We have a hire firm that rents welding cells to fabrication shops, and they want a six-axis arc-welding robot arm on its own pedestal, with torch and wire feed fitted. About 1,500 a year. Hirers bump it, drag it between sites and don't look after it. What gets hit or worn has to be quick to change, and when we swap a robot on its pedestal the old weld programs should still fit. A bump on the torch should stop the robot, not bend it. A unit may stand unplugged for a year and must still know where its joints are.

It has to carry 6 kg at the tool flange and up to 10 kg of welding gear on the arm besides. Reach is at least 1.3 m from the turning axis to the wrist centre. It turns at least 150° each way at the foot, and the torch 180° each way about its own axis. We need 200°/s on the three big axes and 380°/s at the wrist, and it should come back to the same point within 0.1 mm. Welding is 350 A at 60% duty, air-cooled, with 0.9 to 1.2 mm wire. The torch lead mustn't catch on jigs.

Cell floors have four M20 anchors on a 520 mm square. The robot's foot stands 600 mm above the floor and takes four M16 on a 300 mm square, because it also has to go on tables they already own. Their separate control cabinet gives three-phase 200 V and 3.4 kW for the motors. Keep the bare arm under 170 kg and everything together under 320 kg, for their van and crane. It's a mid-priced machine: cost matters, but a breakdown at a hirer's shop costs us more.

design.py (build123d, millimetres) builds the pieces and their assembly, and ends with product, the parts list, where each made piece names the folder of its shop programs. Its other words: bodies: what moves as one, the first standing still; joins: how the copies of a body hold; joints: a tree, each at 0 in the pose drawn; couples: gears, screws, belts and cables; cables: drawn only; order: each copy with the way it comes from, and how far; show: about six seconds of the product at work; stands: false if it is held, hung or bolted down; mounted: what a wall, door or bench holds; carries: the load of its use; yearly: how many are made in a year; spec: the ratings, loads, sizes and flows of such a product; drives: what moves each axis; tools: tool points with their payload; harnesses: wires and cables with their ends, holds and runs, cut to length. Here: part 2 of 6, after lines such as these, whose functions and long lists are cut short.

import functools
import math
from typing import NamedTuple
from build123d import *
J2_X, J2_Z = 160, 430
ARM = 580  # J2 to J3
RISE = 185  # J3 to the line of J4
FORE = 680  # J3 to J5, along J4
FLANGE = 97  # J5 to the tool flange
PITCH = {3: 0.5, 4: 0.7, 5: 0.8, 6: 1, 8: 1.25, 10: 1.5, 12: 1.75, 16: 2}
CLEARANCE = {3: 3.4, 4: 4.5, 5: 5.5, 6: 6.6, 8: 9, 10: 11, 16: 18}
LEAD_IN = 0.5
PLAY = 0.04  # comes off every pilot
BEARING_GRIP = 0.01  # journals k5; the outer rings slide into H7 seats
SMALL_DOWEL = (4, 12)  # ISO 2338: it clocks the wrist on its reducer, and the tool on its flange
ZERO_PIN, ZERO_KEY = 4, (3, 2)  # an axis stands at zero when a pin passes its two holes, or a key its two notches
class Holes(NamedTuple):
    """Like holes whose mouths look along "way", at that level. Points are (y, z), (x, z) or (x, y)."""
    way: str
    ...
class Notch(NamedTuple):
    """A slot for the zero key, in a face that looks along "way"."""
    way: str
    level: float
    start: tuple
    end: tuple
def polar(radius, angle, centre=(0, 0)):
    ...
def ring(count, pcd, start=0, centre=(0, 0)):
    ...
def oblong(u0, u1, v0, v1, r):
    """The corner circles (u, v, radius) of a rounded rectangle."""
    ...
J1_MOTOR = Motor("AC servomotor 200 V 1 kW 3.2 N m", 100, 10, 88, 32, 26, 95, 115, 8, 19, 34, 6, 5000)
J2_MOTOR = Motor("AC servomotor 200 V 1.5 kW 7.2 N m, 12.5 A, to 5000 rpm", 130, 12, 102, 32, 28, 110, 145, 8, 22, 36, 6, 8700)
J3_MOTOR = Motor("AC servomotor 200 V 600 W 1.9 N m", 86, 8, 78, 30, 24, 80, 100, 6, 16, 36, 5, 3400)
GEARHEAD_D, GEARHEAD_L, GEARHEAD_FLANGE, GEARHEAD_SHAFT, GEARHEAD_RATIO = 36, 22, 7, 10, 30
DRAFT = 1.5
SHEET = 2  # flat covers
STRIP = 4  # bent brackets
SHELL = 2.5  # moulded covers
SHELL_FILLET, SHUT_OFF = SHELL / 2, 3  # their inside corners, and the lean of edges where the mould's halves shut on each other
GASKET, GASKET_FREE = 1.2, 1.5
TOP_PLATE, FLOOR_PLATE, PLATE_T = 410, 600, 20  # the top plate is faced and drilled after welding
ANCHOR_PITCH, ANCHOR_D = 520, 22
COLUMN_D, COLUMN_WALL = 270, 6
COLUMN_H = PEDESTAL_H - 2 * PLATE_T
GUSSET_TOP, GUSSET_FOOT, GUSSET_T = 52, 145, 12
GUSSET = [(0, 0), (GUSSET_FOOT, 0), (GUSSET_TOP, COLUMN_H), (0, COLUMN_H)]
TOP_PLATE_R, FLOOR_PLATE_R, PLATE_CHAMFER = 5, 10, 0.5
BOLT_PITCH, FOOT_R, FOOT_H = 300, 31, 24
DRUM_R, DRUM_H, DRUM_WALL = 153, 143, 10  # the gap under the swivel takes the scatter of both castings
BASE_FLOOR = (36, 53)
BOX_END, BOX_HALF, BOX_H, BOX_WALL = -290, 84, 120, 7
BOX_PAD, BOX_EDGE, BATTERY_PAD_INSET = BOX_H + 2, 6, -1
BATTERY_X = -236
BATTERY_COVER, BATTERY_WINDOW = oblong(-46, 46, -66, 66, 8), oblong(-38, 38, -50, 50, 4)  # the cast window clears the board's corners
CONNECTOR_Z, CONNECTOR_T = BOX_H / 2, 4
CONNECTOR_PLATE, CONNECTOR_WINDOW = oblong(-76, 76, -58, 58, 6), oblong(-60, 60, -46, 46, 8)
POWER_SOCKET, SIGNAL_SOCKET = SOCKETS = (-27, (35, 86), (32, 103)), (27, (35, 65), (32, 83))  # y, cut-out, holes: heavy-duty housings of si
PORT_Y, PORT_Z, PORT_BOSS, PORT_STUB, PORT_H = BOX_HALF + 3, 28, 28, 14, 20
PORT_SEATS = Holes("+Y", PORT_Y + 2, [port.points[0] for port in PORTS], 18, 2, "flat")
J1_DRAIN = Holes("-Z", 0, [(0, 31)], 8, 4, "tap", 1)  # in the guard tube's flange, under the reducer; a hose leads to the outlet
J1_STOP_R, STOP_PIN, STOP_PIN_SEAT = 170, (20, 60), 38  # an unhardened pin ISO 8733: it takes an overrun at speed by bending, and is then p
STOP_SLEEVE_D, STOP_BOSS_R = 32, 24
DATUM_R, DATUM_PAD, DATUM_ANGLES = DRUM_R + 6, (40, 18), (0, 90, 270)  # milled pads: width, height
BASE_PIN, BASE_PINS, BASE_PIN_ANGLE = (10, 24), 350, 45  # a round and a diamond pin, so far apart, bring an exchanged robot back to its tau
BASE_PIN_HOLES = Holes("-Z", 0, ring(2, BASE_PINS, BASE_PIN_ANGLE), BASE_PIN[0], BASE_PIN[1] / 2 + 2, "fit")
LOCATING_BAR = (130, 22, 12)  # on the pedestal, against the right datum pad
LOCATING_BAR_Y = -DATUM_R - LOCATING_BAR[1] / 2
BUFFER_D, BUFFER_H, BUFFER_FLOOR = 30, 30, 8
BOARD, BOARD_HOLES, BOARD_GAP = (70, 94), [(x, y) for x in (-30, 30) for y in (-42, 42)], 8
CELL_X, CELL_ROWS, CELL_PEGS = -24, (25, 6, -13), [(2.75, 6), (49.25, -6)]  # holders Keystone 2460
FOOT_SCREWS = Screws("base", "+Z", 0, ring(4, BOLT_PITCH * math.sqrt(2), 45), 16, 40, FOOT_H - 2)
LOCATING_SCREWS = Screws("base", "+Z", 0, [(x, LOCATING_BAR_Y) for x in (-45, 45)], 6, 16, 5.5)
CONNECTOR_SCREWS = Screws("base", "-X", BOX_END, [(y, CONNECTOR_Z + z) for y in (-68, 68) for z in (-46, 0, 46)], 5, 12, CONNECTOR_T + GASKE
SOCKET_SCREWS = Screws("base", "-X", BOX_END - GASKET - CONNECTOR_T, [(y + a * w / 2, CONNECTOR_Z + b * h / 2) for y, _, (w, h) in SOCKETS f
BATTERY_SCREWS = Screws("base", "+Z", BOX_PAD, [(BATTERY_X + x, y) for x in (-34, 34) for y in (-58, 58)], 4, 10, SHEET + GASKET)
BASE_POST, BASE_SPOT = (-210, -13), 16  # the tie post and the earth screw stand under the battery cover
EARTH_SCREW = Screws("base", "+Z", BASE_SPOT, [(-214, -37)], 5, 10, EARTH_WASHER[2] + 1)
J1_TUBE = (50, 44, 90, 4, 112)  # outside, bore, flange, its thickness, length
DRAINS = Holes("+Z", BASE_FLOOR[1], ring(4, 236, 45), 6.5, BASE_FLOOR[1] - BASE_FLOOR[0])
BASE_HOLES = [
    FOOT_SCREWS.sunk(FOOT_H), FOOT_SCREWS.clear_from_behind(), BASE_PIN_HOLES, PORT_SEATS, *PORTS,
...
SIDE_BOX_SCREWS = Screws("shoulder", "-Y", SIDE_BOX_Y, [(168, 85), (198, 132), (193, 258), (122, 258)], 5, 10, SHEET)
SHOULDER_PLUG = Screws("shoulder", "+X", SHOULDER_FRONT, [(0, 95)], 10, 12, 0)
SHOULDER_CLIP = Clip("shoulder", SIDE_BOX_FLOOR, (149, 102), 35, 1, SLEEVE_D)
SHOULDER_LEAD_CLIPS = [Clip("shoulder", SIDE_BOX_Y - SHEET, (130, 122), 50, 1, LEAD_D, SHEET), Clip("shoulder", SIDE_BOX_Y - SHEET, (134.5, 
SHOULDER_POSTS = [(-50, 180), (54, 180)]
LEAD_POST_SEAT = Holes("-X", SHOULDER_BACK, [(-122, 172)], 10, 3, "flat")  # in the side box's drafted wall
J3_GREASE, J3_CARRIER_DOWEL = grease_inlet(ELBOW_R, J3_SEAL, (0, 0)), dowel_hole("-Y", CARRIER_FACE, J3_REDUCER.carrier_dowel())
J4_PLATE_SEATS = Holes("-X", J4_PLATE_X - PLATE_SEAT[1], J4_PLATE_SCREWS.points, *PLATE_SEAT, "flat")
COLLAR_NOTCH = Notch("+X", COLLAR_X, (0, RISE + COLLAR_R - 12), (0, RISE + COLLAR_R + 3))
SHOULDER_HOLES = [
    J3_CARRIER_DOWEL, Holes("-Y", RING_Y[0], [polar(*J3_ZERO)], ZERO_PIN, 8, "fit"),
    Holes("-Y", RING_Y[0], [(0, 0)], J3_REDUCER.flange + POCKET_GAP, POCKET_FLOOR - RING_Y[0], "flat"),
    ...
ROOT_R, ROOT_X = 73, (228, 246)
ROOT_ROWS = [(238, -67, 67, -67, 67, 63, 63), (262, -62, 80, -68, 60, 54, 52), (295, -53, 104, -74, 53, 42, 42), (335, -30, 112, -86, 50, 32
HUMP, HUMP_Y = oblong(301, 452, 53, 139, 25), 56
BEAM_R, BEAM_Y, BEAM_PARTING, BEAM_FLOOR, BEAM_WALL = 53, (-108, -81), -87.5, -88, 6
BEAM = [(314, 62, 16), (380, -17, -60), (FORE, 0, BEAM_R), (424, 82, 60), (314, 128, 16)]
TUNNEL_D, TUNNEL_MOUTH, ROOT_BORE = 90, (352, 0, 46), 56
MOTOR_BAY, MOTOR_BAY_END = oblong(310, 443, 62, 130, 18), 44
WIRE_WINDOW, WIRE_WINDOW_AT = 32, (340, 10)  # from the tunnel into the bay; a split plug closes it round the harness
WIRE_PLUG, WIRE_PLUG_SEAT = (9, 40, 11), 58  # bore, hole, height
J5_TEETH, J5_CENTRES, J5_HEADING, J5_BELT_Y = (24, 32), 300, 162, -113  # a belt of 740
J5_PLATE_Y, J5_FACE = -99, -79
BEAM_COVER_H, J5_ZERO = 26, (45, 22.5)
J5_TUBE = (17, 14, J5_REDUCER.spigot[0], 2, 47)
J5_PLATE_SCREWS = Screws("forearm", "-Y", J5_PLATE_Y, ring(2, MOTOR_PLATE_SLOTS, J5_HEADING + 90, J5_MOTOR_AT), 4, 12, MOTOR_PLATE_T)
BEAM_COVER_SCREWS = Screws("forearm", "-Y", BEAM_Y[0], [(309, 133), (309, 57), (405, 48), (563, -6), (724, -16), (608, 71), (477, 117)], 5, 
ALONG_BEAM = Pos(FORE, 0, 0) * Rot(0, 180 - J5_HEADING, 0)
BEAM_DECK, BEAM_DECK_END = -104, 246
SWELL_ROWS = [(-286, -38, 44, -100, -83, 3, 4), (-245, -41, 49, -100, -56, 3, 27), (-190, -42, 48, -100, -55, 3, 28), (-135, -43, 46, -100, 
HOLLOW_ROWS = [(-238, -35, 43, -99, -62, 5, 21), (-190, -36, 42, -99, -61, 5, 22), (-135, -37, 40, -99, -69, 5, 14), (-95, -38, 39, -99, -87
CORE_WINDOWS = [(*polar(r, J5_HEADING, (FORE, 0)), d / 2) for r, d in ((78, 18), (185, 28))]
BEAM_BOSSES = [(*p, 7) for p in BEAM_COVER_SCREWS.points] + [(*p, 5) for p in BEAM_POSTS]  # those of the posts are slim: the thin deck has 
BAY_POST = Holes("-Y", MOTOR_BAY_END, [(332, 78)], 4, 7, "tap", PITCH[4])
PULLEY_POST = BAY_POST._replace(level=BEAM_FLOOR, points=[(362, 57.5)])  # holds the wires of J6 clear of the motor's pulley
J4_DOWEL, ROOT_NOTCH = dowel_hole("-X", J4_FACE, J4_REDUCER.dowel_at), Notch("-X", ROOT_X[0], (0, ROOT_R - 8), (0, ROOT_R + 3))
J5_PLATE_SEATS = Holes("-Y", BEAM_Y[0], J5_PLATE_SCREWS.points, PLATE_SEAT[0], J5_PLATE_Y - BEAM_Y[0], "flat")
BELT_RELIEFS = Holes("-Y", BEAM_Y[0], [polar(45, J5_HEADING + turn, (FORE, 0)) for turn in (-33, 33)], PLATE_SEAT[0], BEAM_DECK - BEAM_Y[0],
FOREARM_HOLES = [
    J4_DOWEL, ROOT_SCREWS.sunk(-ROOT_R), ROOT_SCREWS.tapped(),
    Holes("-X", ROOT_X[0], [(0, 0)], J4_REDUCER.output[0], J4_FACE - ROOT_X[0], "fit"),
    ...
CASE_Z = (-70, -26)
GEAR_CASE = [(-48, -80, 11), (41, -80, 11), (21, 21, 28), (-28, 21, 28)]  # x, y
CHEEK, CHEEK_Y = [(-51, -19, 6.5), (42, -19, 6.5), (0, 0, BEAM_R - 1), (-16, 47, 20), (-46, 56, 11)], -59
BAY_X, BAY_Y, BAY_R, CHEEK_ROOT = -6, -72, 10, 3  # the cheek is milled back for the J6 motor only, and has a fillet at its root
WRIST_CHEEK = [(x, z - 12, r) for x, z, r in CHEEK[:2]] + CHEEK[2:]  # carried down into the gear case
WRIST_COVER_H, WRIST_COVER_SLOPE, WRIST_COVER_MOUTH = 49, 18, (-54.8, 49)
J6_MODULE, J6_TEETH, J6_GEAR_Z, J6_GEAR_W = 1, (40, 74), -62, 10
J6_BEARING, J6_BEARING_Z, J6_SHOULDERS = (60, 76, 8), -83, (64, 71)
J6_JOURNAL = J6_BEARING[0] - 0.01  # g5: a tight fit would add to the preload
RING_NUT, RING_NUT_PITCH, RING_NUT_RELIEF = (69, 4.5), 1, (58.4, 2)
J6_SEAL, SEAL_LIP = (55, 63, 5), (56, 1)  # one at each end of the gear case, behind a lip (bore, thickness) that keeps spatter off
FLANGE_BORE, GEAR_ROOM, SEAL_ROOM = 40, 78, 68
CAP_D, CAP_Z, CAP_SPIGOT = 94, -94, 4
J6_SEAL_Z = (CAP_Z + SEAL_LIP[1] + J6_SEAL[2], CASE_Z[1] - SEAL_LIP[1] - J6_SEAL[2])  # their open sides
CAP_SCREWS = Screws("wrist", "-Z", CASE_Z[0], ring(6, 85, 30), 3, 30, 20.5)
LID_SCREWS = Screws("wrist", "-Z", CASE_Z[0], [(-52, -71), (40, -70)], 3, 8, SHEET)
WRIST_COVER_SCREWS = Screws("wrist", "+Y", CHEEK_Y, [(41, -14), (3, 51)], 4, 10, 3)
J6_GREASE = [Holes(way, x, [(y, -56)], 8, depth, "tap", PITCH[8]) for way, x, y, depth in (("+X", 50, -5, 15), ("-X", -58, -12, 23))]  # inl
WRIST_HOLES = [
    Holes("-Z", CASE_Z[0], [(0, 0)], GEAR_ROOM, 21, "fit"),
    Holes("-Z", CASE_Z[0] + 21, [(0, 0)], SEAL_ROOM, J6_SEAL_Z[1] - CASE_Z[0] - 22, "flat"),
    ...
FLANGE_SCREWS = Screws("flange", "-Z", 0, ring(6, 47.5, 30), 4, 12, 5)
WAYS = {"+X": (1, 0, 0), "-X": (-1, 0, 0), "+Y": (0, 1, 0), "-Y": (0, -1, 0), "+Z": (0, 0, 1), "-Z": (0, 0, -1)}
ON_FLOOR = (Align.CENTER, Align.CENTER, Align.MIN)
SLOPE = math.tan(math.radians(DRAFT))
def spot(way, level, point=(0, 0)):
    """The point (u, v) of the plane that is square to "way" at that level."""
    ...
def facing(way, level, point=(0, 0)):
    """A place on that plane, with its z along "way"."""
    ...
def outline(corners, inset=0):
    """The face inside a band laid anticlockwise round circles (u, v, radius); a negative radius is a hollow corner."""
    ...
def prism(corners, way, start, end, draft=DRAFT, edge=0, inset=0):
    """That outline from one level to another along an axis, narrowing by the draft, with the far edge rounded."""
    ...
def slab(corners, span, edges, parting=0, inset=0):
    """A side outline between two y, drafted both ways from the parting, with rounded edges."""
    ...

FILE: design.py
def smooth(rows, step=14):
    """Rows at even steps, on curves that pass through the given ones and never overshoot them."""
    rates = [[(v - u) / (b[0] - a[0]) for u, v in zip(a, b)] for a, b in zip(rows, rows[1:])]
    slopes = [rates[0], *([2 * p * q / (p + q) if p * q > 0 else 0 for p, q in zip(a, b)] for a, b in zip(rates, rates[1:])), rates[-1]]
    count = max(round((rows[-1][0] - rows[0][0]) / step), 10)
    for i in range(count + 1):
        s = rows[0][0] + (rows[-1][0] - rows[0][0]) * i / count
        k = max(n for n in range(len(rows) - 1) if rows[n][0] <= s)
        h = rows[k + 1][0] - rows[k][0]
        t = (s - rows[k][0]) / h
        yield [(1 + 2 * t) * (1 - t) ** 2 * a + t * (1 - t) ** 2 * h * p + t * t * (3 - 2 * t) * b + t * t * (t - 1) * h * q for a, b, p, q in zip(rows[k], rows[k + 1], slopes[k], slopes[k + 1])]


def flow(rows, heading, parting=0, wall=0):
    """A sculpted body lofted through rows, along a heading in the side view, drafted from the parting. With a wall, the room inside it."""
    along = Vector(math.cos(math.radians(heading)), 0, math.sin(math.radians(heading)))
    hand = -1 if heading == 90 else 1  # upright bodies give x across, the others their height
    sections = []
    for s, u0, u1, y0, y1, r0, r1 in smooth(rows):
        u0, u1 = sorted((hand * u0, hand * u1))
        u0, u1, y0, y1, r0, r1 = u0 + wall, u1 - wall, y0 + wall, y1 - wall, max(r0 - wall, 5), max(r1 - wall, 5)
        lean0, lean1 = r0 + SLOPE * (parting - y0 - r0) + 0.05, r1 + SLOPE * (y1 - r1 - parting) + 0.05
        corners = [(y0 + r0, u0 + lean0, r0), (parting, u0, 0), (y1 - r1, u0 + lean1, r1), (y1 - r1, u1 - lean1, r1), (parting, u1, 0), (y0 + r0, u1 - lean0, r0)]
        sections.append(Plane(along * s, x_dir=(0, 1, 0), z_dir=along) * outline(corners).outer_wire())
    return Solid.make_loft(sections)


def blended(body, *others):
    """A body with others, each given as (shape, radius), that run into it on a cast fillet."""
    for other, radius in others:
        whole = body + other
        body = whole.fillet(radius, new_edges(body, other, combined=whole))
    return body


def turned(profile):
    """The solid of a closed profile of (diameter, z) about the z axis."""
    return Solid.revolve(Face(Wire.make_polygon([(d / 2, 0, z) for d, z in profile])), 360, Axis.Z)


def tube(outside, bore, start, end):
    return turned([(bore, start), (outside, start), (outside, end), (bore, end)])


def block(x0, x1, y0, y1, z0, z1):
    return Solid.make_box(x1 - x0, y1 - y0, z1 - z0, Plane((x0, y0, z0)))


def drill(*sets):
    """Cuts sets of holes in the piece that is being built. A tapped hole is drilled two pitches deeper than its thread."""
    for holes in sets:
        d, depth = holes.d, holes.depth
        profile = [(d + 2 * LEAD_IN, 0), (d, -LEAD_IN), (d, -depth)] if holes.kind == "fit" else [(d, 0), (d, -depth)]
        if holes.kind == "tap":
            profile += [(d - holes.pitch, -depth), (d - holes.pitch, -depth - 2 * holes.pitch)]
        cutter = turned([(0, 0), *profile, (0, profile[-1][1])])
        add([facing(holes.way, holes.level, point) * cutter for point in holes.points], mode=Mode.SUBTRACT)


def notch(slot):
    """Cuts a zero notch in the piece that is being built."""
    width, depth = ZERO_KEY
    add(prism([(*slot.start, width / 2), (*slot.end, width / 2)], slot.way, slot.level, slot.level - depth * sum(WAYS[slot.way]), 0), mode=Mode.SUBTRACT)


def seal_lead_in(d, end):
    """What comes off a shaft's end, at 20 degrees, so that it passes a seal's lip."""
    return turned([(d, end - 4), (d + 1, end - 4), (d + 1, end), (d - 3, end)])


def threads(*sets):
    """The list of threads for sets of tapped holes."""
    return [{"male": False, "d": h.d, "pitch": h.pitch, "from": spot(h.way, h.level, p), "to": tuple(Vector(spot(h.way, h.level, p)) - Vector(WAYS[h.way]) * h.depth)}
            for h in sets if h.kind == "tap" for p in h.points]


def male(d, start, end, pitch=None):
    return {"male": True, "d": d, "pitch": pitch or PITCH[d], "from": (0, 0, start), "to": (0, 0, end)}


def spur(module, teeth, backlash):
    """The face of an involute gear of 20 degrees, with a tooth on +x."""
    pitch, pressure = module * teeth / 2, math.radians(20)
    base, root, tip = pitch * math.cos(pressure), pitch - 1.25 * module, pitch + module

    def half(r):
        roll = math.acos(min(base / r, 1))
        return math.degrees((math.pi * module / 2 - backlash) / (2 * pitch) + math.tan(pressure) - pressure - math.tan(roll) + roll)

    radii, edges = (max(base, root), pitch, tip), []
    for k in range(teeth):
        mid, following = 360 * k / teeth, 360 * (k + 1) / teeth
        for side in (-1, 1):
            edges.append(Edge.make_three_point_arc(*(polar(r, mid + side * half(r)) for r in radii)))
            if base > root:
                edges.append(Edge.make_line(polar(root, mid + side * half(root)), polar(base, mid + side * half(root))))
        edges.append(Edge.make_three_point_arc(polar(tip, mid - half(tip)), polar(tip, mid), polar(tip, mid + half(tip))))
        edges.append(Edge.make_line(polar(root, mid + half(root)), polar(root, following - half(root))))
    return Face(Wire(edges))


def keyway(shaft, key, start, end, play=0):
    """A parallel key (DIN 6885) on the +x side of a shaft; with play, its way in the hub."""
    # The key comes with the bought shaft, and is drawn as part of it
    return block(0, shaft / 2 + 0.4 * key + 10 * play, -key / 2 - play + 0.02, key / 2 + play - 0.02, start, end)


def flat_cover(corners, points, size, thickness=SHEET):
    with BuildPart() as cover:
        with BuildSketch():
            add(outline(corners))
            with Locations(*points):
                Circle(CLEARANCE[size] / 2, mode=Mode.SUBTRACT)
        extrude(amount=thickness)
    return cover.part


def shifted(corners, u, v):
    return [(a + u, b + v, *rest) for a, b, *rest in corners]


def stop_lug(buffer, pivot_z, turn, depth, centre=(0, 0)):
    """The outline of a lug whose face lies square under a buffer of the lower arm, when that has turned so far about its pivot."""
    z, half = buffer.points[0][1] - pivot_z, BUFFER_D / 2 + 5
    faces = sorted(buffer.level + math.copysign(BUFFER_H + behind, buffer.level) for behind in (0, depth))
    return [(*polar(v, turn + 90, polar(u, turn, centre)), r) for u, v, r in oblong(*faces, z - half, z + half, 4)]


def sleeve_notch(clip, face, length):
    """The open slot in a box's rim in which a harness sleeve is laid."""
    r = clip.d / 2 + 4
    return prism([(*clip.at, r), (*polar(length, clip.heading, clip.at), r + 3)], "Y", face - 4, clip.level, 2)


def grommet_slot(clip, ahead):
    face = clip.level - BOX_DEPTH
    return prism(clip.grommet_seat(ahead), "Y", face, face + 2 * HALF_GROMMET[2], 0)


def half_grommet_forms():
    """It stands on the face that meets its twin."""
    width, thick, height = HALF_GROMMET
    outside = prism([(*p, thick / 2) for p in ring(2, width - thick)], "Z", 0, height + GROMMET_SQUEEZE, 0.5, 1)
    bore = turned([(0, -2 * thick), (SLEEVE_D + 8, -thick), (SLEEVE_D, -1), (SLEEVE_D, 1), (SLEEVE_D + 8, thick), (0, 2 * thick)])
    return outside, facing("+Y", 0) * bore


def make_half_grommet():
    return moulded(half_grommet_forms())


def zero_ear(radius, zero, at=(0, 0)):
    """The ear on the ring of J2 or J3 that takes the zero pin."""
    return slab([(*polar(radius - 11, zero[1], at), 14), (*polar(*zero, at), 8)], (RING_Y[0], 4), (0, 3))


def gasket(corners, window, points, size):
    with BuildPart() as frame:
        add(flat_cover(corners, points, size, GASKET_FREE))
        extrude(outline(window), GASKET_FREE, mode=Mode.SUBTRACT)
    return frame.part


def bent_strip(middle, width):
    """A strip of sheet along that middle line, standing across z."""
    with BuildPart() as strip:
        with BuildSketch():
            with BuildLine():
                FilletPolyline(*middle, radius=BEND_R + STRIP / 2)
            trace(line_width=STRIP)
        extrude(amount=width / 2, both=True)
    return strip.part


def screw_wells(points, outward, seat, height, wall=0, draft=DRAFT):
    """The scallops in a moulded cover's side that take its screws; with a wall, their backs."""
    return [prism([(*p, 5 + wall), (*polar(25, heading, p), 6 + wall)], "Z", -1 if wall else seat, height + 1, -draft) for p, heading in zip(points, outward)]


def sharp_edges(form):
    """The edges above z = 0 at which the faces of a form meet at an angle."""
    normals = {}
    for face in form.faces():
        for edge in face.edges():
            normals.setdefault(edge, []).append(face.normal_at(edge @ 0.5))
    return [edge for edge, pair in normals.items() if (edge @ 0.5).Z > 0.1 and pair[0].get_angle(pair[-1]) > 10]


# ================================================================ pedestal
def make_floor_plate():
    with BuildPart() as plate:
        with BuildSketch():
            RectangleRounded(FLOOR_PLATE, FLOOR_PLATE, FLOOR_PLATE_R)
            with GridLocations(ANCHOR_PITCH, ANCHOR_PITCH, 2, 2):
                Circle(ANCHOR_D / 2, mode=Mode.SUBTRACT)
            Circle(40, mode=Mode.SUBTRACT)  # vents the column
        extrude(amount=PLATE_T)
        chamfer(plate.faces().sort_by(Axis.Z)[-1].outer_wire().edges(), PLATE_CHAMFER)
    return plate.part


def make_column():
    with BuildPart() as column:
        with BuildSketch():
            Circle(COLUMN_D / 2)
            Circle(COLUMN_D / 2 - COLUMN_WALL, mode=Mode.SUBTRACT)
        extrude(amount=COLUMN_H)
    return column.part


def make_gusset():
    with BuildPart() as gusset:
        with BuildSketch():
            Polygon(*GUSSET, align=None)
        extrude(amount=GUSSET_T)
    return gusset.part


TOP_PLATE_HOLES = [Holes("+Z", PLATE_T, s.points, s.size, PLATE_T, "tap", PITCH[s.size]) for s in (FOOT_SCREWS, LOCATING_SCREWS)]
TOP_PLATE_PINS = BASE_PIN_HOLES._replace(way="+Z", level=PLATE_T, depth=BASE_PIN[1] / 2)
TOP_PLATE_DRAINS = Holes("+Z", PLATE_T, ring(6, 60), CLEARANCE[6], PLATE_T)  # under the hollow of the base


def make_top_plate():
    with BuildPart() as plate:
        with BuildSketch():
            RectangleRounded(TOP_PLATE, TOP_PLATE, TOP_PLATE_R)
        extrude(amount=PLATE_T)
        chamfer(plate.edges().filter_by(Plane.XY), PLATE_CHAMFER)
        drill(*TOP_PLATE_HOLES, TOP_PLATE_PINS, TOP_PLATE_DRAINS)
    return plate.part


LOCATING_BAR_HOLES = [LOCATING_SCREWS.sunk(LOCATING_BAR[2]), LOCATING_SCREWS.clear()]


def make_locating_bar():
    with BuildPart() as bar:
        with Locations((0, LOCATING_BAR_Y)):
            Box(*LOCATING_BAR, align=ON_FLOOR)
        drill(*LOCATING_BAR_HOLES)
    return bar.part


# ================================================================ base
def datum_pads(stock=0):
    """The pads at the drum's foot, with so much stock on their faces."""
    width, height = DATUM_PAD
    pad = prism(oblong(130, DATUM_R + 3, -width / 2, width / 2, 5), "Z", 0, height, 3, 3) & block(0, DATUM_R + stock, -width, width, 0, height)
    return [Rot(0, 0, angle) * pad for angle in DATUM_ANGLES]


@functools.cache
def base_body():
    with BuildPart() as body:
        add(prism([(0, 0, DRUM_R)], "Z", 0, DRUM_H, edge=2))
        for x, y in FOOT_SCREWS.points:
            add(prism([(x / 2, y / 2, 52), (x, y, FOOT_R)], "Z", 0, FOOT_H, 3, 5))
        add(prism(oblong(BOX_END - 10, -100, -BOX_HALF, BOX_HALF, 10), "Z", 0, BOX_H, edge=BOX_EDGE))
        seams = [e for e in body.edges() if e.geom_type not in (GeomType.LINE, GeomType.CIRCLE) and abs(math.hypot(*tuple(e @ 0.5)[:2]) - DRUM_R + SLOPE * (e @ 0.5).Z) < 0.01]
        seams += [e for e in body.edges().filter_by(GeomType.CIRCLE) if DRUM_R - 5 < e.radius < DRUM_R and 1 < e.arc_center.Z < DRUM_H - 5]
        fillet(seams, 4)
        split(bisect_by=Plane.YZ.offset(BOX_END))
        add(datum_pads())
        for x, z in PORT_SEATS.points:
            add(prism(oblong(x - PORT_BOSS / 2, x + PORT_BOSS / 2, BOX_HALF - 14, PORT_SEATS.level, 4), "Z", 0, z + PORT_BOSS / 2, edge=2.5))
        add(prism(shifted(BATTERY_COVER, BATTERY_X, 0), "Z", BOX_H - 2, BOX_PAD, inset=BATTERY_PAD_INSET))
        add(prism([(-J1_STOP_R, 0, BUFFER_D / 2 + 1)], "Z", BOX_H - 2, BOX_PAD))
    return body.part


@functools.cache
def base_well():
    """The open well in which the J1 reducer stands."""
    return prism([(0, 0, DRUM_R - SLOPE * DRUM_H - DRUM_WALL)], "Z", DRUM_H + 1, BASE_FLOOR[1], edge=6)


@functools.cache
def base_room():
    """The cable way: connector box, tunnel and the hollow under the floor."""
    with BuildPart() as room:
        add(prism([(0, 0, DRUM_R - 14)], "Z", -10, BASE_FLOOR[0], edge=6))
        add(prism(oblong(BOX_END + 12, -DRUM_R - 3, BOX_WALL - BOX_HALF, BOX_HALF - BOX_WALL, 10), "Z", BOX_WALL, BOX_H - BOX_WALL, edge=5))
        add(prism(oblong(-50, 50, BOX_WALL + 1, BASE_FLOOR[0] - 1, 6), "X", -DRUM_R - 20, -110, 0))
        add(prism(shifted(CONNECTOR_WINDOW, 0, CONNECTOR_Z), "X", BOX_END - 10, BOX_END + 25, 0))
        add(prism(shifted(BATTERY_WINDOW, BATTERY_X, 0), "Z", BOX_H - 20, BOX_PAD + 10, 0))
        add(tube(J1_TUBE[1] + 4, 0, 20, BASE_FLOOR[1] + 10))
        add(prism([(-J1_STOP_R, 0, STOP_BOSS_R), (-DRUM_R, 0, STOP_BOSS_R)], "Z", BOX_H, BOX_PAD - STOP_PIN_SEAT - 8, edge=6), mode=Mode.SUBTRACT)  # the stop pin's boss
        add(prism([(*p, 8.5) for p in (BASE_POST, *EARTH_SCREW.points)], "Z", BOX_WALL - 1, BASE_SPOT + 2), mode=Mode.SUBTRACT)
    return room.part


def make_base():
    with BuildPart() as base:
        add(base_body())
        add([base_well(), base_room()], mode=Mode.SUBTRACT)
        drill(DRAINS, *BASE_HOLES)
    return base.part


CONNECTOR_PLATE_HOLES = [Holes("+Z", CONNECTOR_T, shifted(SOCKET_SCREWS.points, 0, -CONNECTOR_Z), 4, CONNECTOR_T, "tap", PITCH[4])]


def make_connector_plate():
    with BuildPart() as plate:
        add(flat_cover(CONNECTOR_PLATE, shifted(CONNECTOR_SCREWS.points, 0, -CONNECTOR_Z), 5, CONNECTOR_T))
        with BuildSketch():
            for y, cutout, _ in SOCKETS:
                with Locations((y, 0)):
                    RectangleRounded(*cutout, 2)
        extrude(amount=CONNECTOR_T, mode=Mode.SUBTRACT)
        drill(*CONNECTOR_PLATE_HOLES)
    return plate.part


def make_battery_cover():
    with BuildPart() as cover:
        add(flat_cover(BATTERY_COVER, shifted(BATTERY_SCREWS.points, -BATTERY_X, 0), 4))
        drill(Holes("+Z", SHEET, BOARD_HOLES, 4.2, SHEET))
    return cover.part


def make_battery_gasket():
    return gasket(BATTERY_COVER, BATTERY_WINDOW, shifted(BATTERY_SCREWS.points, -BATTERY_X, 0), 4)


def make_connector_gasket():
    return gasket(CONNECTOR_PLATE, CONNECTOR_WINDOW, shifted(CONNECTOR_SCREWS.points, 0, -CONNECTOR_Z), 5)


def make_battery_board():
    with BuildPart() as board:
        with BuildSketch():
            Rectangle(*BOARD)
            with Locations(*BOARD_HOLES):
                Circle(1.6, mode=Mode.SUBTRACT)
            with Locations(*((CELL_X, y) for y in CELL_ROWS)), Locations(*CELL_PEGS):
                Circle(1.3, mode=Mode.SUBTRACT)
        extrude(amount=1.6)
    return board.part


def guard_tube(sizes):
    """A flanged liner that keeps a harness off the turning bore of a reducer."""
    outside, bore, flange, thick, length = sizes
    with BuildPart() as liner:
        Cylinder(flange / 2 - 0.05, thick, align=ON_FLOOR)
        Cylinder(outside / 2, length, align=ON_FLOOR)
        Cylinder(bore / 2, length, align=ON_FLOOR, mode=Mode.SUBTRACT)
        rims = liner.edges().filter_by(GeomType.CIRCLE).group_by(Axis.Z)
        chamfer(rims[0] + rims[-1], LEAD_IN)
    return liner.part


def make_j1_guard_tube():
    with BuildPart() as liner:
        add(guard_tube(J1_TUBE))
        add(seal_lead_in(J1_TUBE[0], J1_TUBE[4]), mode=Mode.SUBTRACT)
        drill(J1_DRAIN)
    return liner.part


def make_j4_guard_tube():
    return guard_tube(J4_TUBE)


def make_j5_guard_tube():
    return guard_tube(J5_TUBE)


# ================================================================ swivel
def motor_square(motor, at):
    half = motor.side / 2
    return shifted(oblong(-half, half, -half, half, 0.14 * motor.side), *at)


def motor_pad(motor, at):
    return prism(motor_square(motor, at), "Y", MOTOR_PAD_ROOT, MOTOR_FACE)


@functools.cache
def swivel_body():
    low, high = RIM_Z
    with BuildPart() as rim:
        with BuildSketch(Plane.XZ) as section:
            Polygon((0, HUB_Z), (HUB_R, HUB_Z), (HUB_R, low - 8), (RIM_R, low + 2), (RIM_R, high), (0, high + 27), align=None)
            fillet(section.vertices().group_by(Axis.X)[-1], 5)
        revolve(axis=Axis.Z)
    bosses = [prism(corners, "Y", root, face, edge=edge) for corners, root, face, edge, _ in LIFTING_BOSSES]
    lug = slab(stop_lug(ARM_BUFFERS[0], 0, J2_STOP, 30, J2_AT), LUG_Y, (1, 3), inset=SLOPE * BUFFER_Y)
    with BuildPart() as body:
        add(blended(Rot(0, 0, 180) * rim.part, (flow(NECK_ROWS, 90), 8), (bosses[1], 4), (lug, 6), (bosses[0], 4)))
        add(blended(flow(DECK_ROWS, 90), (bosses[2], 6), (bosses[3], 6)))
        add(slab([(*J2_AT, RING_R)], (J2_RING_END, RING_Y[1]), (0, 10)))
        add(zero_ear(RING_R, J2_ZERO, J2_AT))
        add(motor_pad(J2_MOTOR, J2_AT))
        add(prism(CABLE_BOX, "Y", CABLE_BOX_ROOT, CABLE_BOX_Y, inset=CABLE_BOX_INSET))
        add(prism(oblong(-74, 60, high - 8, high + 30, 6), "Y", CABLE_BOX_ROOT, CABLE_BOX_Y + 3))
        add(prism([(*GLAND_AT, 16)], "Y", 120, GLAND_Y))
        add(prism(DECK, "Z", DECK_Z - 6, DECK_Z, 0))
        add(prism(STOP_PAD, "Z", low + 8, STOP_PAD_Z, 3))
    return body.part


@functools.cache
def swivel_room():
    """The hollow under the deck, which holds the J1 motor and the harness."""
    with BuildPart() as room:
        add(flow(DECK_ROWS, 90, wall=SWIVEL_WALL) & block(-200, 200, CABLE_BOX_FLOOR + 14, 200, RIM_Z[1] - 8, DECK_Z - 14))
        add(flow(NECK_ROWS, 90, -20, SWIVEL_WALL + 3) & block(-200, 300, -200, 200, RIM_Z[1] - 6, J2_Z - RING_R - SWIVEL_WALL))
        add(prism(DECK_WINDOW, "Z", J1_MOTOR_Z + 40, DECK_Z + 10, 0))
        add(prism(oblong(-146, 40, -72, 76, 28), "Z", J1_MOTOR_Z, RIM_Z[1] + 30, 0))
        add(prism(CABLE_WINDOW, "Y", -60, CABLE_BOX_FLOOR - 10, 0))
        add(prism(DECK_LUG, "Z", DECK_Z, DECK_Z - DECK_LUG_T, 0), mode=Mode.SUBTRACT)
    return room.part


@functools.cache
def swivel_pocket():
    """The open box on the right, in which the lower sleeve is clamped."""
    return prism(CABLE_BOX, "Y", CABLE_BOX_Y - 4, CABLE_BOX_FLOOR, 2, inset=BOX_RIM).fuse(sleeve_notch(SWIVEL_CLIP, CABLE_BOX_Y, 55))


def make_swivel():
    with BuildPart() as swivel:
        add(swivel_body())
        add(swivel_room(), mode=Mode.SUBTRACT)
        add(swivel_pocket(), mode=Mode.SUBTRACT)
        add(grommet_slot(SWIVEL_CLIP, SWIVEL_GROMMET), mode=Mode.SUBTRACT)
        add(prism(oblong(*STOP_POCKET, 5), "Z", STOP_PAD_Z - 1, STOP_SCREW.level, 0), mode=Mode.SUBTRACT)
        add(prism(PIN_GAP, "Z", UNDER_RIM, RIM_Z[1] + 6, 0), mode=Mode.SUBTRACT)
        drill(J1_MOTOR_SEAT, J1_PINION_ROOM, *SWIVEL_HOLES, *J2_GREASE)
    return swivel.part


def make_deck_cover():
    return flat_cover(DECK_COVER, DECK_SCREWS.points, 5)


def make_cable_box_cover():
    return flat_cover(CABLE_BOX, CABLE_BOX_SCREWS.points + LEAD_ARM_SCREWS.points, 5)


HARNESS_BRACKET_HOLES = [Holes("+Y", STRIP, [(y - HARNESS_BRACKET_AT[1], 0) for _, y in HARNESS_BRACKET_SCREWS.points], CLEARANCE[5], STRIP)]


def make_harness_bracket():
    foot, height, width = HARNESS_BRACKET
    with BuildPart() as bracket:
        add(bent_strip([(foot, STRIP / 2), (0, STRIP / 2), (0, height)], width))
        drill(*HARNESS_BRACKET_HOLES)
    return bracket.part

LEAD_ARM_HOLES = [Holes("-Y", -STRIP, shifted(LEAD_ARM_SCREWS.points, -LEAD_ARM_AT[0], -LEAD_ARM_AT[1]), CLEARANCE[5], STRIP),
                  Holes("-Y", -STRIP - LEAD_ARM[1], shifted(SWIVEL_LEAD_CLIP.screw.points, -LEAD_ARM_AT[0], -LEAD_ARM_AT[1]), CLEARANCE[5], STRIP)]


def make_lead_arm():
    foot, web, tip, width = LEAD_ARM
    with BuildPart() as arm:
        add(bent_strip([(foot, -STRIP / 2), (0, -STRIP / 2), (0, -STRIP / 2 - web), (-tip, -STRIP / 2 - web)], width))
        drill(*LEAD_ARM_HOLES)
    return arm.part


STOP_BLOCK_SCREW = STOP_SCREW._replace(way="+Z", level=0, points=[(0, 0)])
STOP_BLOCK_HOLES = [STOP_BLOCK_SCREW.sunk(STOP_BLOCK[2]), STOP_BLOCK_SCREW.clear()]


def make_stop_block():
    with BuildPart() as stop:
        Box(*STOP_BLOCK, align=ON_FLOOR)
        drill(*STOP_BLOCK_HOLES)
    return stop.part


@functools.cache
def buffer_forms():
    room = prism([(0, 0, 3.5)], "Z", 0, BUFFER_FLOOR)
    return prism([(0, 0, BUFFER_D / 2)], "Z", 0, BUFFER_H, 1, 3) - prism([(0, 0, 7.25)], "Z", BUFFER_FLOOR, BUFFER_H + 1, -1), room


def make_buffer():
    return moulded(buffer_forms())


def stop_sleeve_forms():
    height = STOP_PIN[1] - STOP_PIN_SEAT
    return prism([(0, 0, STOP_SLEEVE_D / 2)], "Z", 0, height, 1, 0.5), prism([(0, 0, STOP_PIN[0] / 2)], "Z", 0, height, 1)


def make_stop_sleeve():
    return moulded(stop_sleeve_forms())


# ================================================================ lower arm
@functools.cache
def arm_body():
    with BuildPart() as body:
        add(flow(ARM_ROWS, 90, ARM_PARTING))
        for z, radius, edge in ARM_DISCS:
            add(slab([(0, z, radius)], (DISC_FACE, ARM_FACE), (edge, 0), ARM_PARTING))
        add(prism(ARM_COVER, "Y", ARM_SEAT_ROOT, ARM_COVER_Y, inset=ARM_SEAT_INSET))
        add([prism(shifted(ARM_PAD, *p), "Y", ARM_PARTING, ARM_FACE, ARM_PAD_DRAFT) for p in ARM_PADS.points])
        for buffer in ARM_BUFFERS:  # a boss behind each buffer
            (y, z), = buffer.points
            x0, x1 = sorted((buffer.level, buffer.level - math.copysign(44 if buffer.level > 0 else 12, buffer.level)))
            span, edges = ((ARM_PARTING - 14, y + 17), (12, 13)) if y > ARM_PARTING else ((y - 17, ARM_PARTING + 7), (13, 6))
            boss = slab(oblong(x0 - 20, x1 + 20, z - 17, z + 17, 15), span, edges, ARM_PARTING)
            add(boss & (block(x0 - 30, x1, -200, 0, 0, ARM) if buffer.level > 0 else block(x0, x1 + 30, -200, 0, 0, ARM)))
    return body.part


@functools.cache
def arm_channel():
    """The open channel for the harness; over the tunnel it is only a recess."""
    roof = prism(oblong(-160, 40, ARM_TUNNEL[0][1], ARM_TUNNEL[2][1], 3), "Y", CHANNEL_FLOOR + 1, ARM_ROOF, 2)
    return prism(CHANNEL, "Y", ARM_COVER_Y - 4, CHANNEL_FLOOR, 2) - roof


@functools.cache
def arm_tunnel():
    """The cored room in the box, and its mouths in the channel."""
    with BuildPart() as room:
        add(slab(ARM_TUNNEL, ARM_TUNNEL_Y, (6, 6), sum(ARM_TUNNEL_Y) / 2))
        add(prism(oblong(-90, -30, ARM_TUNNEL_Y[0] + 1, CHANNEL_FLOOR - 1, 6), "Z", ARM_TUNNEL[0][1] - 12, ARM_TUNNEL[2][1] + 12, 0))
    return room.part


def make_lower_arm():
    with BuildPart() as arm:
        add(arm_body())
        add(arm_channel(), mode=Mode.SUBTRACT)
        add(arm_tunnel(), mode=Mode.SUBTRACT)
        drill(*ARM_HOLES)
    return arm.part


def make_arm_cover():
    return flat_cover(ARM_COVER, ARM_COVER_SCREWS.points + [clip.screw.points[0] for clip in ARM_LEAD_CLIPS], 5)


# ================================================================ shoulder
@functools.cache
def shoulder_body():
    with BuildPart() as body:
        add(slab(SHOULDER_BOX, SHOULDER_Y, (22, 22)))
        split(bisect_by=Plane.YZ.offset(SHOULDER_BACK))
        add(slab(SIDE_BOX, (SIDE_BOX_Y, 10), (0, 8), inset=-3) & block(SHOULDER_BACK, 300, -200, 200, 0, 400))
        add(slab([(0, 0, ELBOW_R)], RING_Y, (2, 10)))
        add(zero_ear(ELBOW_R, J3_ZERO))
        add(motor_pad(J3_MOTOR, (0, 0)))
        add(slab(SADDLE, SADDLE_Y, (5, 5)) & block(-100, 200, -100, 100, 0, SADDLE_Z))
        add(flow(SHOULDER_NECK, 45))
        add(prism([(0, RISE, COLLAR_R)], "X", SHOULDER_FRONT - 20, COLLAR_X, 0))
        add(prism([(*SHOULDER_PLUG.points[0], 11)], "X", SHOULDER_FRONT - 30, SHOULDER_FRONT, 0))
        add(slab(stop_lug(ARM_BUFFERS[1], ARM, -J3_STOPS[0], 45), LUG_Y, (1, 3), inset=SLOPE * BUFFER_Y))
        add(prism(stop_lug(ARM_BUFFERS[3], ARM, -J3_STOPS[1], 28), "Y", SHOULDER_Y[0] - 2, SIDE_BOX_Y + 7, 0, 2))
    return body.part


@functools.cache
def shoulder_room():
    """The hollow neck, and the belt room of J4, open to the rear, with bosses for the motor plate and the tie posts."""
    with BuildPart() as room:
        add(flow(SHOULDER_NECK, 45, -20, SHOULDER_WALL) - prism([(0, 0, ELBOW_R + 3)], "Y", -100, 100, 0))
        add(prism(SHOULDER_ROOM, "X", SHOULDER_BACK + 14, SHOULDER_ROOM_FRONT, 0, 12))
        add(prism(SHOULDER_MOUTH, "X", SHOULDER_BACK - 10, SHOULDER_BACK + 20, 0))
        for points, face in ((J4_PLATE_SEATS.points, J4_PLATE_SEATS.level), (SHOULDER_POSTS, J4_PLATE_X)):
            add([prism([(y, z, 6), (math.copysign(90, y), z, 7)], "X", face, SHOULDER_FRONT, 0) for y, z in points], mode=Mode.SUBTRACT)
        add(prism(SIDE_WINDOW, "Y", -60, SIDE_BOX_FLOOR - 10, 0) & block(0, J4_PLATE_X - 3, -200, 0, 0, 400))
    return room.part


@functools.cache
def shoulder_pocket():
    """The open box on the right, in which the upper sleeve is clamped."""
    return prism(SIDE_BOX, "Y", SIDE_BOX_Y - 4, SIDE_BOX_FLOOR, 2, inset=BOX_RIM).fuse(sleeve_notch(SHOULDER_CLIP, SIDE_BOX_Y, -55))


def make_shoulder():
    with BuildPart() as shoulder:
        add(shoulder_body())
        add(shoulder_room(), mode=Mode.SUBTRACT)
        add(shoulder_pocket(), mode=Mode.SUBTRACT)
        add(grommet_slot(SHOULDER_CLIP, SHOULDER_GROMMET), mode=Mode.SUBTRACT)
        drill(J4_PLATE_SEATS, LEAD_POST_SEAT, *SHOULDER_HOLES, *J3_GREASE)
        notch(COLLAR_NOTCH)
    return shoulder.part


def make_shoulder_cover():
    return flat_cover(SIDE_BOX, SIDE_BOX_SCREWS.points + [clip.screw.points[0] for clip in SHOULDER_LEAD_CLIPS], 5)


# ================================================================ forearm
@functools.cache
def forearm_body():
    with BuildPart() as body:
        add(blended(slab(BEAM, BEAM_Y, (0, 6), BEAM_PARTING), (prism(HUMP, "Y", BEAM_PARTING, HUMP_Y, 1, 18), 6)))
        add(flow(ROOT_ROWS, 0))
        add(ALONG_BEAM * flow(SWELL_ROWS, 0, -94))
        add(prism([(0, 0, ROOT_R)], "X", ROOT_X[0], ROOT_X[1] - 2, 0, 4))
    return body.part


def plate_bosses():
    return [prism([(*p, 7), (*polar(10, J5_HEADING + turn, p), 10)], "Y", BEAM_FLOOR + 8, J5_PLATE_Y - PLATE_SEAT[1], 2) for p, turn in zip(J5_PLATE_SCREWS.points, (90, -90))]


@functools.cache
def forearm_room():
    """The torch cable's tunnel, and above it the bay of the J5 motor."""
    with BuildPart() as room:
        add(prism(MOTOR_BAY, "Y", BEAM_FLOOR - 4, MOTOR_BAY_END, 1, 10))
        add(prism([(0, 0, TUNNEL_D / 2)], "X", ROOT_X[1], HUMP[1][0] + 40, 0))
        add(prism([TUNNEL_MOUTH], "Z", -ROOT_R, 30, 0, 30))
        add([prism([(*WIRE_WINDOW_AT, d / 2)], "Z", 20, top, 0) for d, top in ((WIRE_PLUG[1], WIRE_PLUG_SEAT), (WIRE_WINDOW, 75))])
        add(plate_bosses(), mode=Mode.SUBTRACT)
    return room.part


@functools.cache
def beam_room():
    """The belt room of J5, with bosses for the cover, the motor plate and the tie posts."""
    corners = [(*polar(BEAM_R - 1, J5_HEADING + turn, (FORE, 0)), 7) for turn in (-64, 62)]
    with BuildPart() as room:
        add(prism(BEAM, "Y", BEAM_Y[0] - 4, BEAM_FLOOR, 2, 3, BEAM_WALL))
        add(prism([(FORE, 0, BEAM_R - 3)], "Y", BEAM_FLOOR + 2, BEAM_Y[0] - 6), mode=Mode.SUBTRACT)
        add([prism([boss], "Y", BEAM_FLOOR + 2, BEAM_Y[0] - 6, 2) for boss in BEAM_BOSSES + corners], mode=Mode.SUBTRACT)
        add(ALONG_BEAM * prism(oblong(-BEAM_DECK_END, 0, -80, 80, 5), "Y", BEAM_DECK, BEAM_FLOOR + 2, -2), mode=Mode.SUBTRACT)
        add(plate_bosses(), mode=Mode.SUBTRACT)
    return room.part


@functools.cache
def beam_hollow():
    """The cored room in the box, and the two windows in which the core is held."""
    with BuildPart() as room:
        add(ALONG_BEAM * flow(HOLLOW_ROWS, 0, -93))
        add([prism([boss], "Y", BEAM_Y[0], BEAM_Y[0] + 16, 2, 2) for boss in BEAM_BOSSES], mode=Mode.SUBTRACT)
        add([prism([window], "Y", BEAM_DECK - 1, BEAM_DECK + 8, 0) for window in CORE_WINDOWS])
    return room.part


def make_forearm():
    with BuildPart() as forearm:
        add(forearm_body())
        add(forearm_room(), mode=Mode.SUBTRACT)
        add(beam_room(), mode=Mode.SUBTRACT)
        add(beam_hollow(), mode=Mode.SUBTRACT)
        drill(BAY_POST, PULLEY_POST, J5_PLATE_SEATS, BELT_RELIEFS, *FOREARM_HOLES)
        notch(ROOT_NOTCH)
    return forearm.part


@functools.cache
def forearm_cover_forms():
    """The cover's outside, and the room in it."""
    seat = BEAM_COVER_SCREWS.grip
    with BuildPart() as outside:
        add(prism(BEAM, "Z", 0, BEAM_COVER_H, 4, 9, 0.4))
        add([prism([(*p, 5.2)], "Z", seat, BEAM_COVER_H + 1, -3) for p in BEAM_COVER_SCREWS.points], mode=Mode.SUBTRACT)
    with BuildPart() as room:
        add(prism(BEAM, "Z", 0, BEAM_COVER_H - SHELL, 4, 9 - SHELL, 0.4 + SHELL))
        add([prism([(*p, 5.6)], "Z", 0, BEAM_COVER_H, -4) for p in BEAM_COVER_SCREWS.points], mode=Mode.SUBTRACT)
        add([prism([(*p, 3.1)], "Z", 0, seat, 1) for p in BEAM_COVER_SCREWS.points])
    return outside.part, room.part


def moulded(forms):
    with BuildPart() as cover:
        add(forms[0])
        add(forms[1], mode=Mode.SUBTRACT)
    return cover.part


def make_forearm_cover():
    return moulded(forearm_cover_forms())


# ================================================================ wrist
@functools.cache
def wrist_body():
    with BuildPart() as body:
        add(prism(GEAR_CASE, "Z", *CASE_Z, 0))
        split(bisect_by=Plane.XZ.offset(-J5_FACE), keep=Keep.BOTTOM)
        add(prism(WRIST_CHEEK, "Y", J5_FACE, CHEEK_Y + CHEEK_ROOT + 0.5, inset=-0.3))
    return body.part


# What is milled away above the gear case, in plan.
WRIST_BAY = [(-80, BAY_Y + 15, 15), (BAY_X - BAY_R, BAY_Y + BAY_R, BAY_R), (BAY_X + 1, CHEEK_Y - 1, -1), (70, CHEEK_Y + 15, 15), (70, 50, 15), (-80, 50, 15)]


def make_wrist_housing():
    with BuildPart() as wrist:
        add(wrist_body())
        add(prism(WRIST_BAY, "Z", 80, CASE_Z[1], 0, CHEEK_ROOT), mode=Mode.SUBTRACT)
        drill(*WRIST_HOLES, *J6_GREASE)
    return wrist.part


@functools.cache
def wrist_cover_forms():
    """The hood over the J6 motor; it is open toward the gear case, and its rim steps down into the motor's bay."""
    step = CHEEK_Y - BAY_Y
    wells = (WRIST_COVER_SCREWS.points, (-20, 65), step + WRIST_COVER_SCREWS.grip, WRIST_COVER_H)
    slope = Plane((4, 0, WRIST_COVER_H)).rotated((0, WRIST_COVER_SLOPE, 0))
    with BuildPart() as outside:
        add(prism(CHEEK, "Z", 0, WRIST_COVER_H))
        split(bisect_by=slope, keep=Keep.BOTTOM)
        top, ramp = outside.faces().sort_by(Axis.Z)[-2:]
        fillet(set(top.edges()) & set(ramp.edges()), 12)
        fillet([e for e in outside.edges() if min((e @ 0).Z, (e @ 1).Z) > 5 and abs((e % 0).Y) * e.length < 80], 5)
        add(screw_wells(*wells), mode=Mode.SUBTRACT)
    lean, beyond = math.tan(math.radians(SHUT_OFF)), 130  # the room runs on past the mouth and the rim
    roof, (left, right) = WRIST_COVER_H - SHELL, WRIST_COVER_MOUTH
    with BuildPart() as room:
        add(prism(CHEEK, "Z", 0, roof, inset=SHELL))
        add(prism([(left, 0, 0), (right, 0, 0), (right - lean * roof, roof, 0), (left + lean * roof, roof, 0)], "Y", CHEEK[0][1], -beyond, 0))
        split(bisect_by=slope.offset(-SHELL - 0.5), keep=Keep.BOTTOM)
        fillet(room.edges().group_by(Axis.Z)[-1].sort_by(Axis.X)[-1], 12 - SHELL)
        add(screw_wells(*wells, SHELL - 1, SHUT_OFF), mode=Mode.SUBTRACT)
        fillet(sharp_edges(room.part), 2)
        add([prism([(*p, 2.4)], "Z", step, wells[2]) for p in WRIST_COVER_SCREWS.points])
        flank = BAY_X - BAY_R - 0.6
        tongue = prism([(-2 * beyond, 0, 0), (flank, BAY_R, BAY_R), (flank + lean * step, BAY_R + step, BAY_R), (-2 * beyond, roof, 0)], "Y", -beyond, beyond, 0)
        tongue &= prism(oblong(-beyond, 0, CASE_Z[1] + CHEEK_ROOT + 1, beyond, 0), "Z", 0, roof, -SHUT_OFF)
        add(block(-beyond, beyond, -beyond, beyond, 0, step) - tongue)
    return outside.part.mirror(Plane.XZ), room.part.mirror(Plane.XZ)  # it goes on from the left


def make_wrist_cover():
    return moulded(wrist_cover_forms())


LID = [(-54, -74, 5), (47, -74, 5), *GEAR_CASE[2:]]


def make_gear_case_lid():
    with BuildPart() as lid:
        add(flat_cover(LID, LID_SCREWS.points, 3))
        with BuildSketch():
            Circle(GEAR_ROOM / 2 + 0.2)
            with PolarLocations(GEAR_ROOM / 2, len(CAP_SCREWS.points), 30):
                SlotCenterToCenter(2 * math.hypot(*CAP_SCREWS.points[0]) - GEAR_ROOM, CLEARANCE[3])
        extrude(amount=SHEET, mode=Mode.SUBTRACT)
    return lid.part


CAP_NOSE, CAP_GAP = 2, 0.1  # the cap's nose pilots in the bearing's seat and lands on the outer ring first
CAP_TOP = J6_BEARING_Z - CAP_Z
SEAT_RING_Z = J6_BEARING_Z - CAP_NOSE + CAP_GAP
SEAT_RING_H = CASE_Z[0] - SHEET - SEAT_RING_Z
SEAT_RING_HOLES = [CAP_SCREWS.clear()._replace(level=0, depth=SEAT_RING_H)]
CAP_NOTCH = Notch("-Z", 0, (J6_SEAL[1] / 2 + 6, 0), (CAP_D / 2 + 3, 0))
CAP_HOLES = [CAP_SCREWS._replace(level=CASE_Z[0] - CAP_Z).sunk(0), CAP_SCREWS.clear()._replace(level=0, depth=CAP_TOP - CAP_NOSE)]


def make_bearing_seat():
    top = SEAT_RING_H + SHEET + CAP_SPIGOT
    with BuildPart() as seat:
        Cylinder(CAP_D / 2, SEAT_RING_H, align=ON_FLOOR)
        Cylinder((GEAR_ROOM - PLAY) / 2, top, align=ON_FLOOR)
        Cylinder(J6_SHOULDERS[1] / 2, top, align=ON_FLOOR, mode=Mode.SUBTRACT)
        Cylinder(J6_BEARING[1] / 2, J6_BEARING_Z + J6_BEARING[2] - SEAT_RING_Z, align=ON_FLOOR, mode=Mode.SUBTRACT)
        rims = seat.edges().filter_by(GeomType.CIRCLE).group_by(Axis.Z)
        chamfer(rims[0] + rims[-1], LEAD_IN)
        drill(*SEAT_RING_HOLES)
    return seat.part


def make_bearing_cap():
    with BuildPart() as cap:
        Cylinder(CAP_D / 2, CAP_TOP - CAP_NOSE, align=ON_FLOOR)
        Cylinder((J6_BEARING[1] - PLAY) / 2, CAP_TOP, align=ON_FLOOR)
        rims = cap.edges().filter_by(GeomType.CIRCLE).group_by(Axis.Z)
        chamfer(rims[0] + rims[-1], LEAD_IN)
        mouth = J6_SEAL_Z[0] - CAP_Z
        drill(Holes("+Z", CAP_TOP, [(0, 0)], J6_SHOULDERS[1], CAP_TOP - mouth), Holes("+Z", mouth, [(0, 0)], *J6_SEAL[1:], "fit"), Holes("-Z", 0, [(0, 0)], *SEAL_LIP), *CAP_HOLES)
        notch(CAP_NOTCH)
    return cap.part


# ================================================================ gears and pulleys
BACKLASH = 0.05
SHAFT_L, SHAFT_GEAR, SHAFT_BEARING = FLANGE + CASE_Z[1], FLANGE + J6_GEAR_Z, FLANGE + J6_BEARING_Z
SHAFT_THREAD, SHAFT_COLLAR = (SHAFT_BEARING - RING_NUT[1], SHAFT_BEARING - 0.5), SHAFT_BEARING + J6_BEARING[2]
FLANGE_DOWEL = [(-math.hypot(*FLANGE_SCREWS.points[0]), 0)]
FLANGE_HOLES = [FLANGE_SCREWS.tapped(), Holes("-Z", 0, FLANGE_DOWEL, SMALL_DOWEL[0], SMALL_DOWEL[1] / 2, "fit")]


def make_hollow_flange():
    with BuildPart() as flange:
        d, mouth = J6_SEAL[0], FLANGE_BORE + 2 * LEAD_IN  # both ends are tapered for the seals' lips
        add(turned([(mouth, 0), (d - 0.8, 0), (d, 1), (d, SHAFT_L - 2), (d - 1.5, SHAFT_L), (mouth + 2, SHAFT_L), (FLANGE_BORE, SHAFT_L - 1.5), (FLANGE_BORE, LEAD_IN)]))
        (start, end), (root, relief), crest = SHAFT_THREAD, RING_NUT_RELIEF, J6_BEARING[0]
        add(turned([(d, start), (root, start), (crest, start + (crest - root) / 2), (crest, end), (root, end), (root, end + relief), (J6_JOURNAL, end + relief),
                    (J6_JOURNAL, SHAFT_COLLAR), (J6_SHOULDERS[0], SHAFT_COLLAR), (J6_SHOULDERS[0], SHAFT_GEAR), (d, SHAFT_GEAR)]))
        with BuildSketch(Plane.XY.offset(SHAFT_GEAR)):
            add(spur(J6_MODULE, J6_TEETH[1], BACKLASH))
            Circle(FLANGE_BORE / 2, mode=Mode.SUBTRACT)
        extrude(amount=J6_GEAR_W)
        drill(*FLANGE_HOLES)
    return flange.part


SPANNER_NOTCHES = [Notch("-Z", 0, polar(RING_NUT[0] / 2 - 1, angle), polar(RING_NUT[0] / 2 + 3, angle)) for angle in range(0, 360, 90)]
RING_NUT_THREAD = Holes("+Z", RING_NUT[1], [(0, 0)], J6_BEARING[0], RING_NUT[1], "tap", RING_NUT_PITCH)


def make_ring_nut():
    """It goes on with thread locker."""
    with BuildPart() as nut:
        Cylinder(RING_NUT[0] / 2, RING_NUT[1], align=ON_FLOOR)
        chamfer(nut.edges().filter_by(GeomType.CIRCLE), LEAD_IN)
        add(tube(RING_NUT[0], J6_SHOULDERS[0], RING_NUT[1] - LEAD_IN, RING_NUT[1]), mode=Mode.SUBTRACT)  # it bears on the inner ring only
        drill(RING_NUT_THREAD)
        for slot in SPANNER_NOTCHES:
            notch(slot)
    return nut.part


def bored_pinion(module, teeth, width, bore):
    with BuildPart() as pinion:
        with BuildSketch():
            add(spur(module, teeth, BACKLASH))
            Circle(bore / 2, mode=Mode.SUBTRACT)
        extrude(amount=width)
        chamfer([e for e in pinion.edges() if e.is_closed], LEAD_IN)
    return pinion.part


J1_PINION_W, J6_PINION_W, GEARHEAD_KEY = 20, 12, 3


def make_j1_pinion():
    with BuildPart() as pinion:
        add(bored_pinion(J1_MODULE, J1_TEETH[0], J1_PINION_W, J1_MOTOR.shaft))
        add(keyway(J1_MOTOR.shaft, J1_MOTOR.key, 0, J1_PINION_W, 0.02), mode=Mode.SUBTRACT)
    return pinion.part


# The J6 pinion is split. Three springs of 48 N turn its free wheel against the other flanks, so the mesh has no play up to 3.3 N m at the flange.
FREE_WHEEL_PLAY = 0.15  # under the end washer
SPLIT_W, SPLIT_HUB, FREE_WHEEL_W = J6_PINION_W / 2, 16, J6_PINION_W / 2 - FREE_WHEEL_PLAY
TAKE_UP = math.degrees(2 * BACKLASH / (J6_MODULE * J6_TEETH[0] / 2))
GEAR_SPRING = {"wire": 0.9, "outer": 5, "active_coils": 5, "free_length": 11.5, "fitted_length": 9}
SPRING_R, SPRING_ANGLES, SPRING_POCKET_DEPTH = 12.6, (0, 120, 240), 2.55
SPRING_SEAT = GEAR_SPRING["fitted_length"] / 2
PINION_POCKET, WHEEL_POCKET = (oblong(SPRING_R - 4, SPRING_R + 4, *ends, 1.5) for ends in ((-SPRING_SEAT, SPRING_SEAT + 3), (-SPRING_SEAT - 3, SPRING_SEAT)))
WHEEL_POCKET_ANGLES = [angle - TAKE_UP for angle in SPRING_ANGLES]
LOCKING_HOLE = Holes("+Z", SPLIT_W, [polar(SPRING_R, 60)], 3, SPLIT_W)  # a pin holds the two wheels in line while they go into mesh


def make_j6_pinion():
    with BuildPart() as pinion:
        extrude(spur(J6_MODULE, J6_TEETH[0], BACKLASH), SPLIT_W, (0, 0, 1))
        Cylinder((SPLIT_HUB - PLAY) / 2, J6_PINION_W, align=ON_FLOOR)
        Cylinder(GEARHEAD_SHAFT / 2, J6_PINION_W, align=ON_FLOOR, mode=Mode.SUBTRACT)
        rims = pinion.edges().filter_by(lambda edge: edge.is_closed).group_by(Axis.Z)
        chamfer(rims[0] + rims[-1], LEAD_IN)
        add(keyway(GEARHEAD_SHAFT, GEARHEAD_KEY, 0, J6_PINION_W, 0.02), mode=Mode.SUBTRACT)
        add([Rot(0, 0, angle) * prism(PINION_POCKET, "Z", SPLIT_W, SPLIT_W - SPRING_POCKET_DEPTH, 0) for angle in SPRING_ANGLES], mode=Mode.SUBTRACT)
        drill(LOCKING_HOLE)
    return pinion.part


def make_j6_free_wheel():
    with BuildPart() as wheel:
        add(bored_pinion(J6_MODULE, J6_TEETH[0], FREE_WHEEL_W, SPLIT_HUB))
        add([Rot(0, 0, angle) * prism(WHEEL_POCKET, "Z", 0, SPRING_POCKET_DEPTH, 0) for angle in WHEEL_POCKET_ANGLES], mode=Mode.SUBTRACT)
        drill(LOCKING_HOLE)
    return wheel.part


def coil(spring):
    return make_ring(spring["outer"] - 2 * spring["wire"], spring["outer"], spring["fitted_length"])


def make_gear_spring():
    return coil(GEAR_SPRING)


CENTRE_GEAR_BORE, CENTRE_GEAR_COLLAR, J1_JOURNAL = 54, 65, J1_BEARING[0] + BEARING_GRIP
CENTRE_GEAR_H = J1_BEARING_Z + J1_BEARING[2] - J1_GEAR_Z
CENTRE_GEAR_PILOT = (62, 3)  # a recess for the spigot of the reducer's input gear
CENTRE_GEAR_HOLES = [CENTRE_GEAR_SCREWS._replace(level=0).sunk(J1_GEAR_W), CENTRE_GEAR_SCREWS._replace(level=0).clear()]


def make_j1_centre_gear():
    with BuildPart() as gear:
        add(tube(J1_JOURNAL, CENTRE_GEAR_BORE, 0, CENTRE_GEAR_H))
        chamfer(gear.edges().filter_by(GeomType.CIRCLE), LEAD_IN)
        add(tube(CENTRE_GEAR_COLLAR, CENTRE_GEAR_BORE + 2, 0, J1_BEARING_Z - J1_GEAR_Z))
        with BuildSketch():
            add(spur(J1_MODULE, J1_TEETH[1], BACKLASH))
            Circle(CENTRE_GEAR_BORE / 2 + 1, mode=Mode.SUBTRACT)
        extrude(amount=J1_GEAR_W)
        drill(Holes("-Z", 0, [(0, 0)], *CENTRE_GEAR_PILOT, "fit"), *CENTRE_GEAR_HOLES)
    return gear.part


GROOVE_R, GROOVE_DEPTH, GROOVE_FLANK, GROOVE_TIP_R, BELT_TOOTH_R = 1.56, 2.2, 7, 0.5, 1.5  # HTD 5M
PULLEY_KEY = 3  # it carries the torque; the set screw only keeps the pulley from sliding


def pulley_r(teeth):
    return teeth * BELT_PITCH / (2 * math.pi) - BELT_LINE


def groove_root(teeth):
    """How far the centre of a groove's round floor lies from the pulley's axis."""
    return pulley_r(teeth) - GROOVE_DEPTH + GROOVE_R


def set_screw_hole(teeth, bore):
    return Holes("+Y", pulley_r(teeth), [(0, PULLEY_W / 2)], 4, pulley_r(teeth) - bore / 2 + 2, "tap", PITCH[4])


def pulley(teeth, bore, flanged=False):
    with BuildPart() as wheel:
        with BuildSketch() as section:
            Circle(pulley_r(teeth))
            with PolarLocations(groove_root(teeth), teeth):
                add(outline([(0, 0, GROOVE_R), (GROOVE_DEPTH, 0, GROOVE_R + GROOVE_DEPTH * math.sin(math.radians(GROOVE_FLANK)))]), mode=Mode.SUBTRACT)
            fillet([v for v in section.vertices() if math.hypot(v.X, v.Y) > groove_root(teeth)], GROOVE_TIP_R)
            Circle(bore / 2, mode=Mode.SUBTRACT)
        extrude(amount=PULLEY_W)
        if flanged:
            add([tube(2 * pulley_r(teeth) + 6, bore, z, z + 1) for z in (-1, PULLEY_W)])
        else:
            chamfer([e for e in wheel.edges() if e.is_closed], LEAD_IN)
        add(keyway(bore, PULLEY_KEY, -1, PULLEY_W + 1, 0.02), mode=Mode.SUBTRACT)
        drill(set_screw_hole(teeth, bore))
    return wheel.part
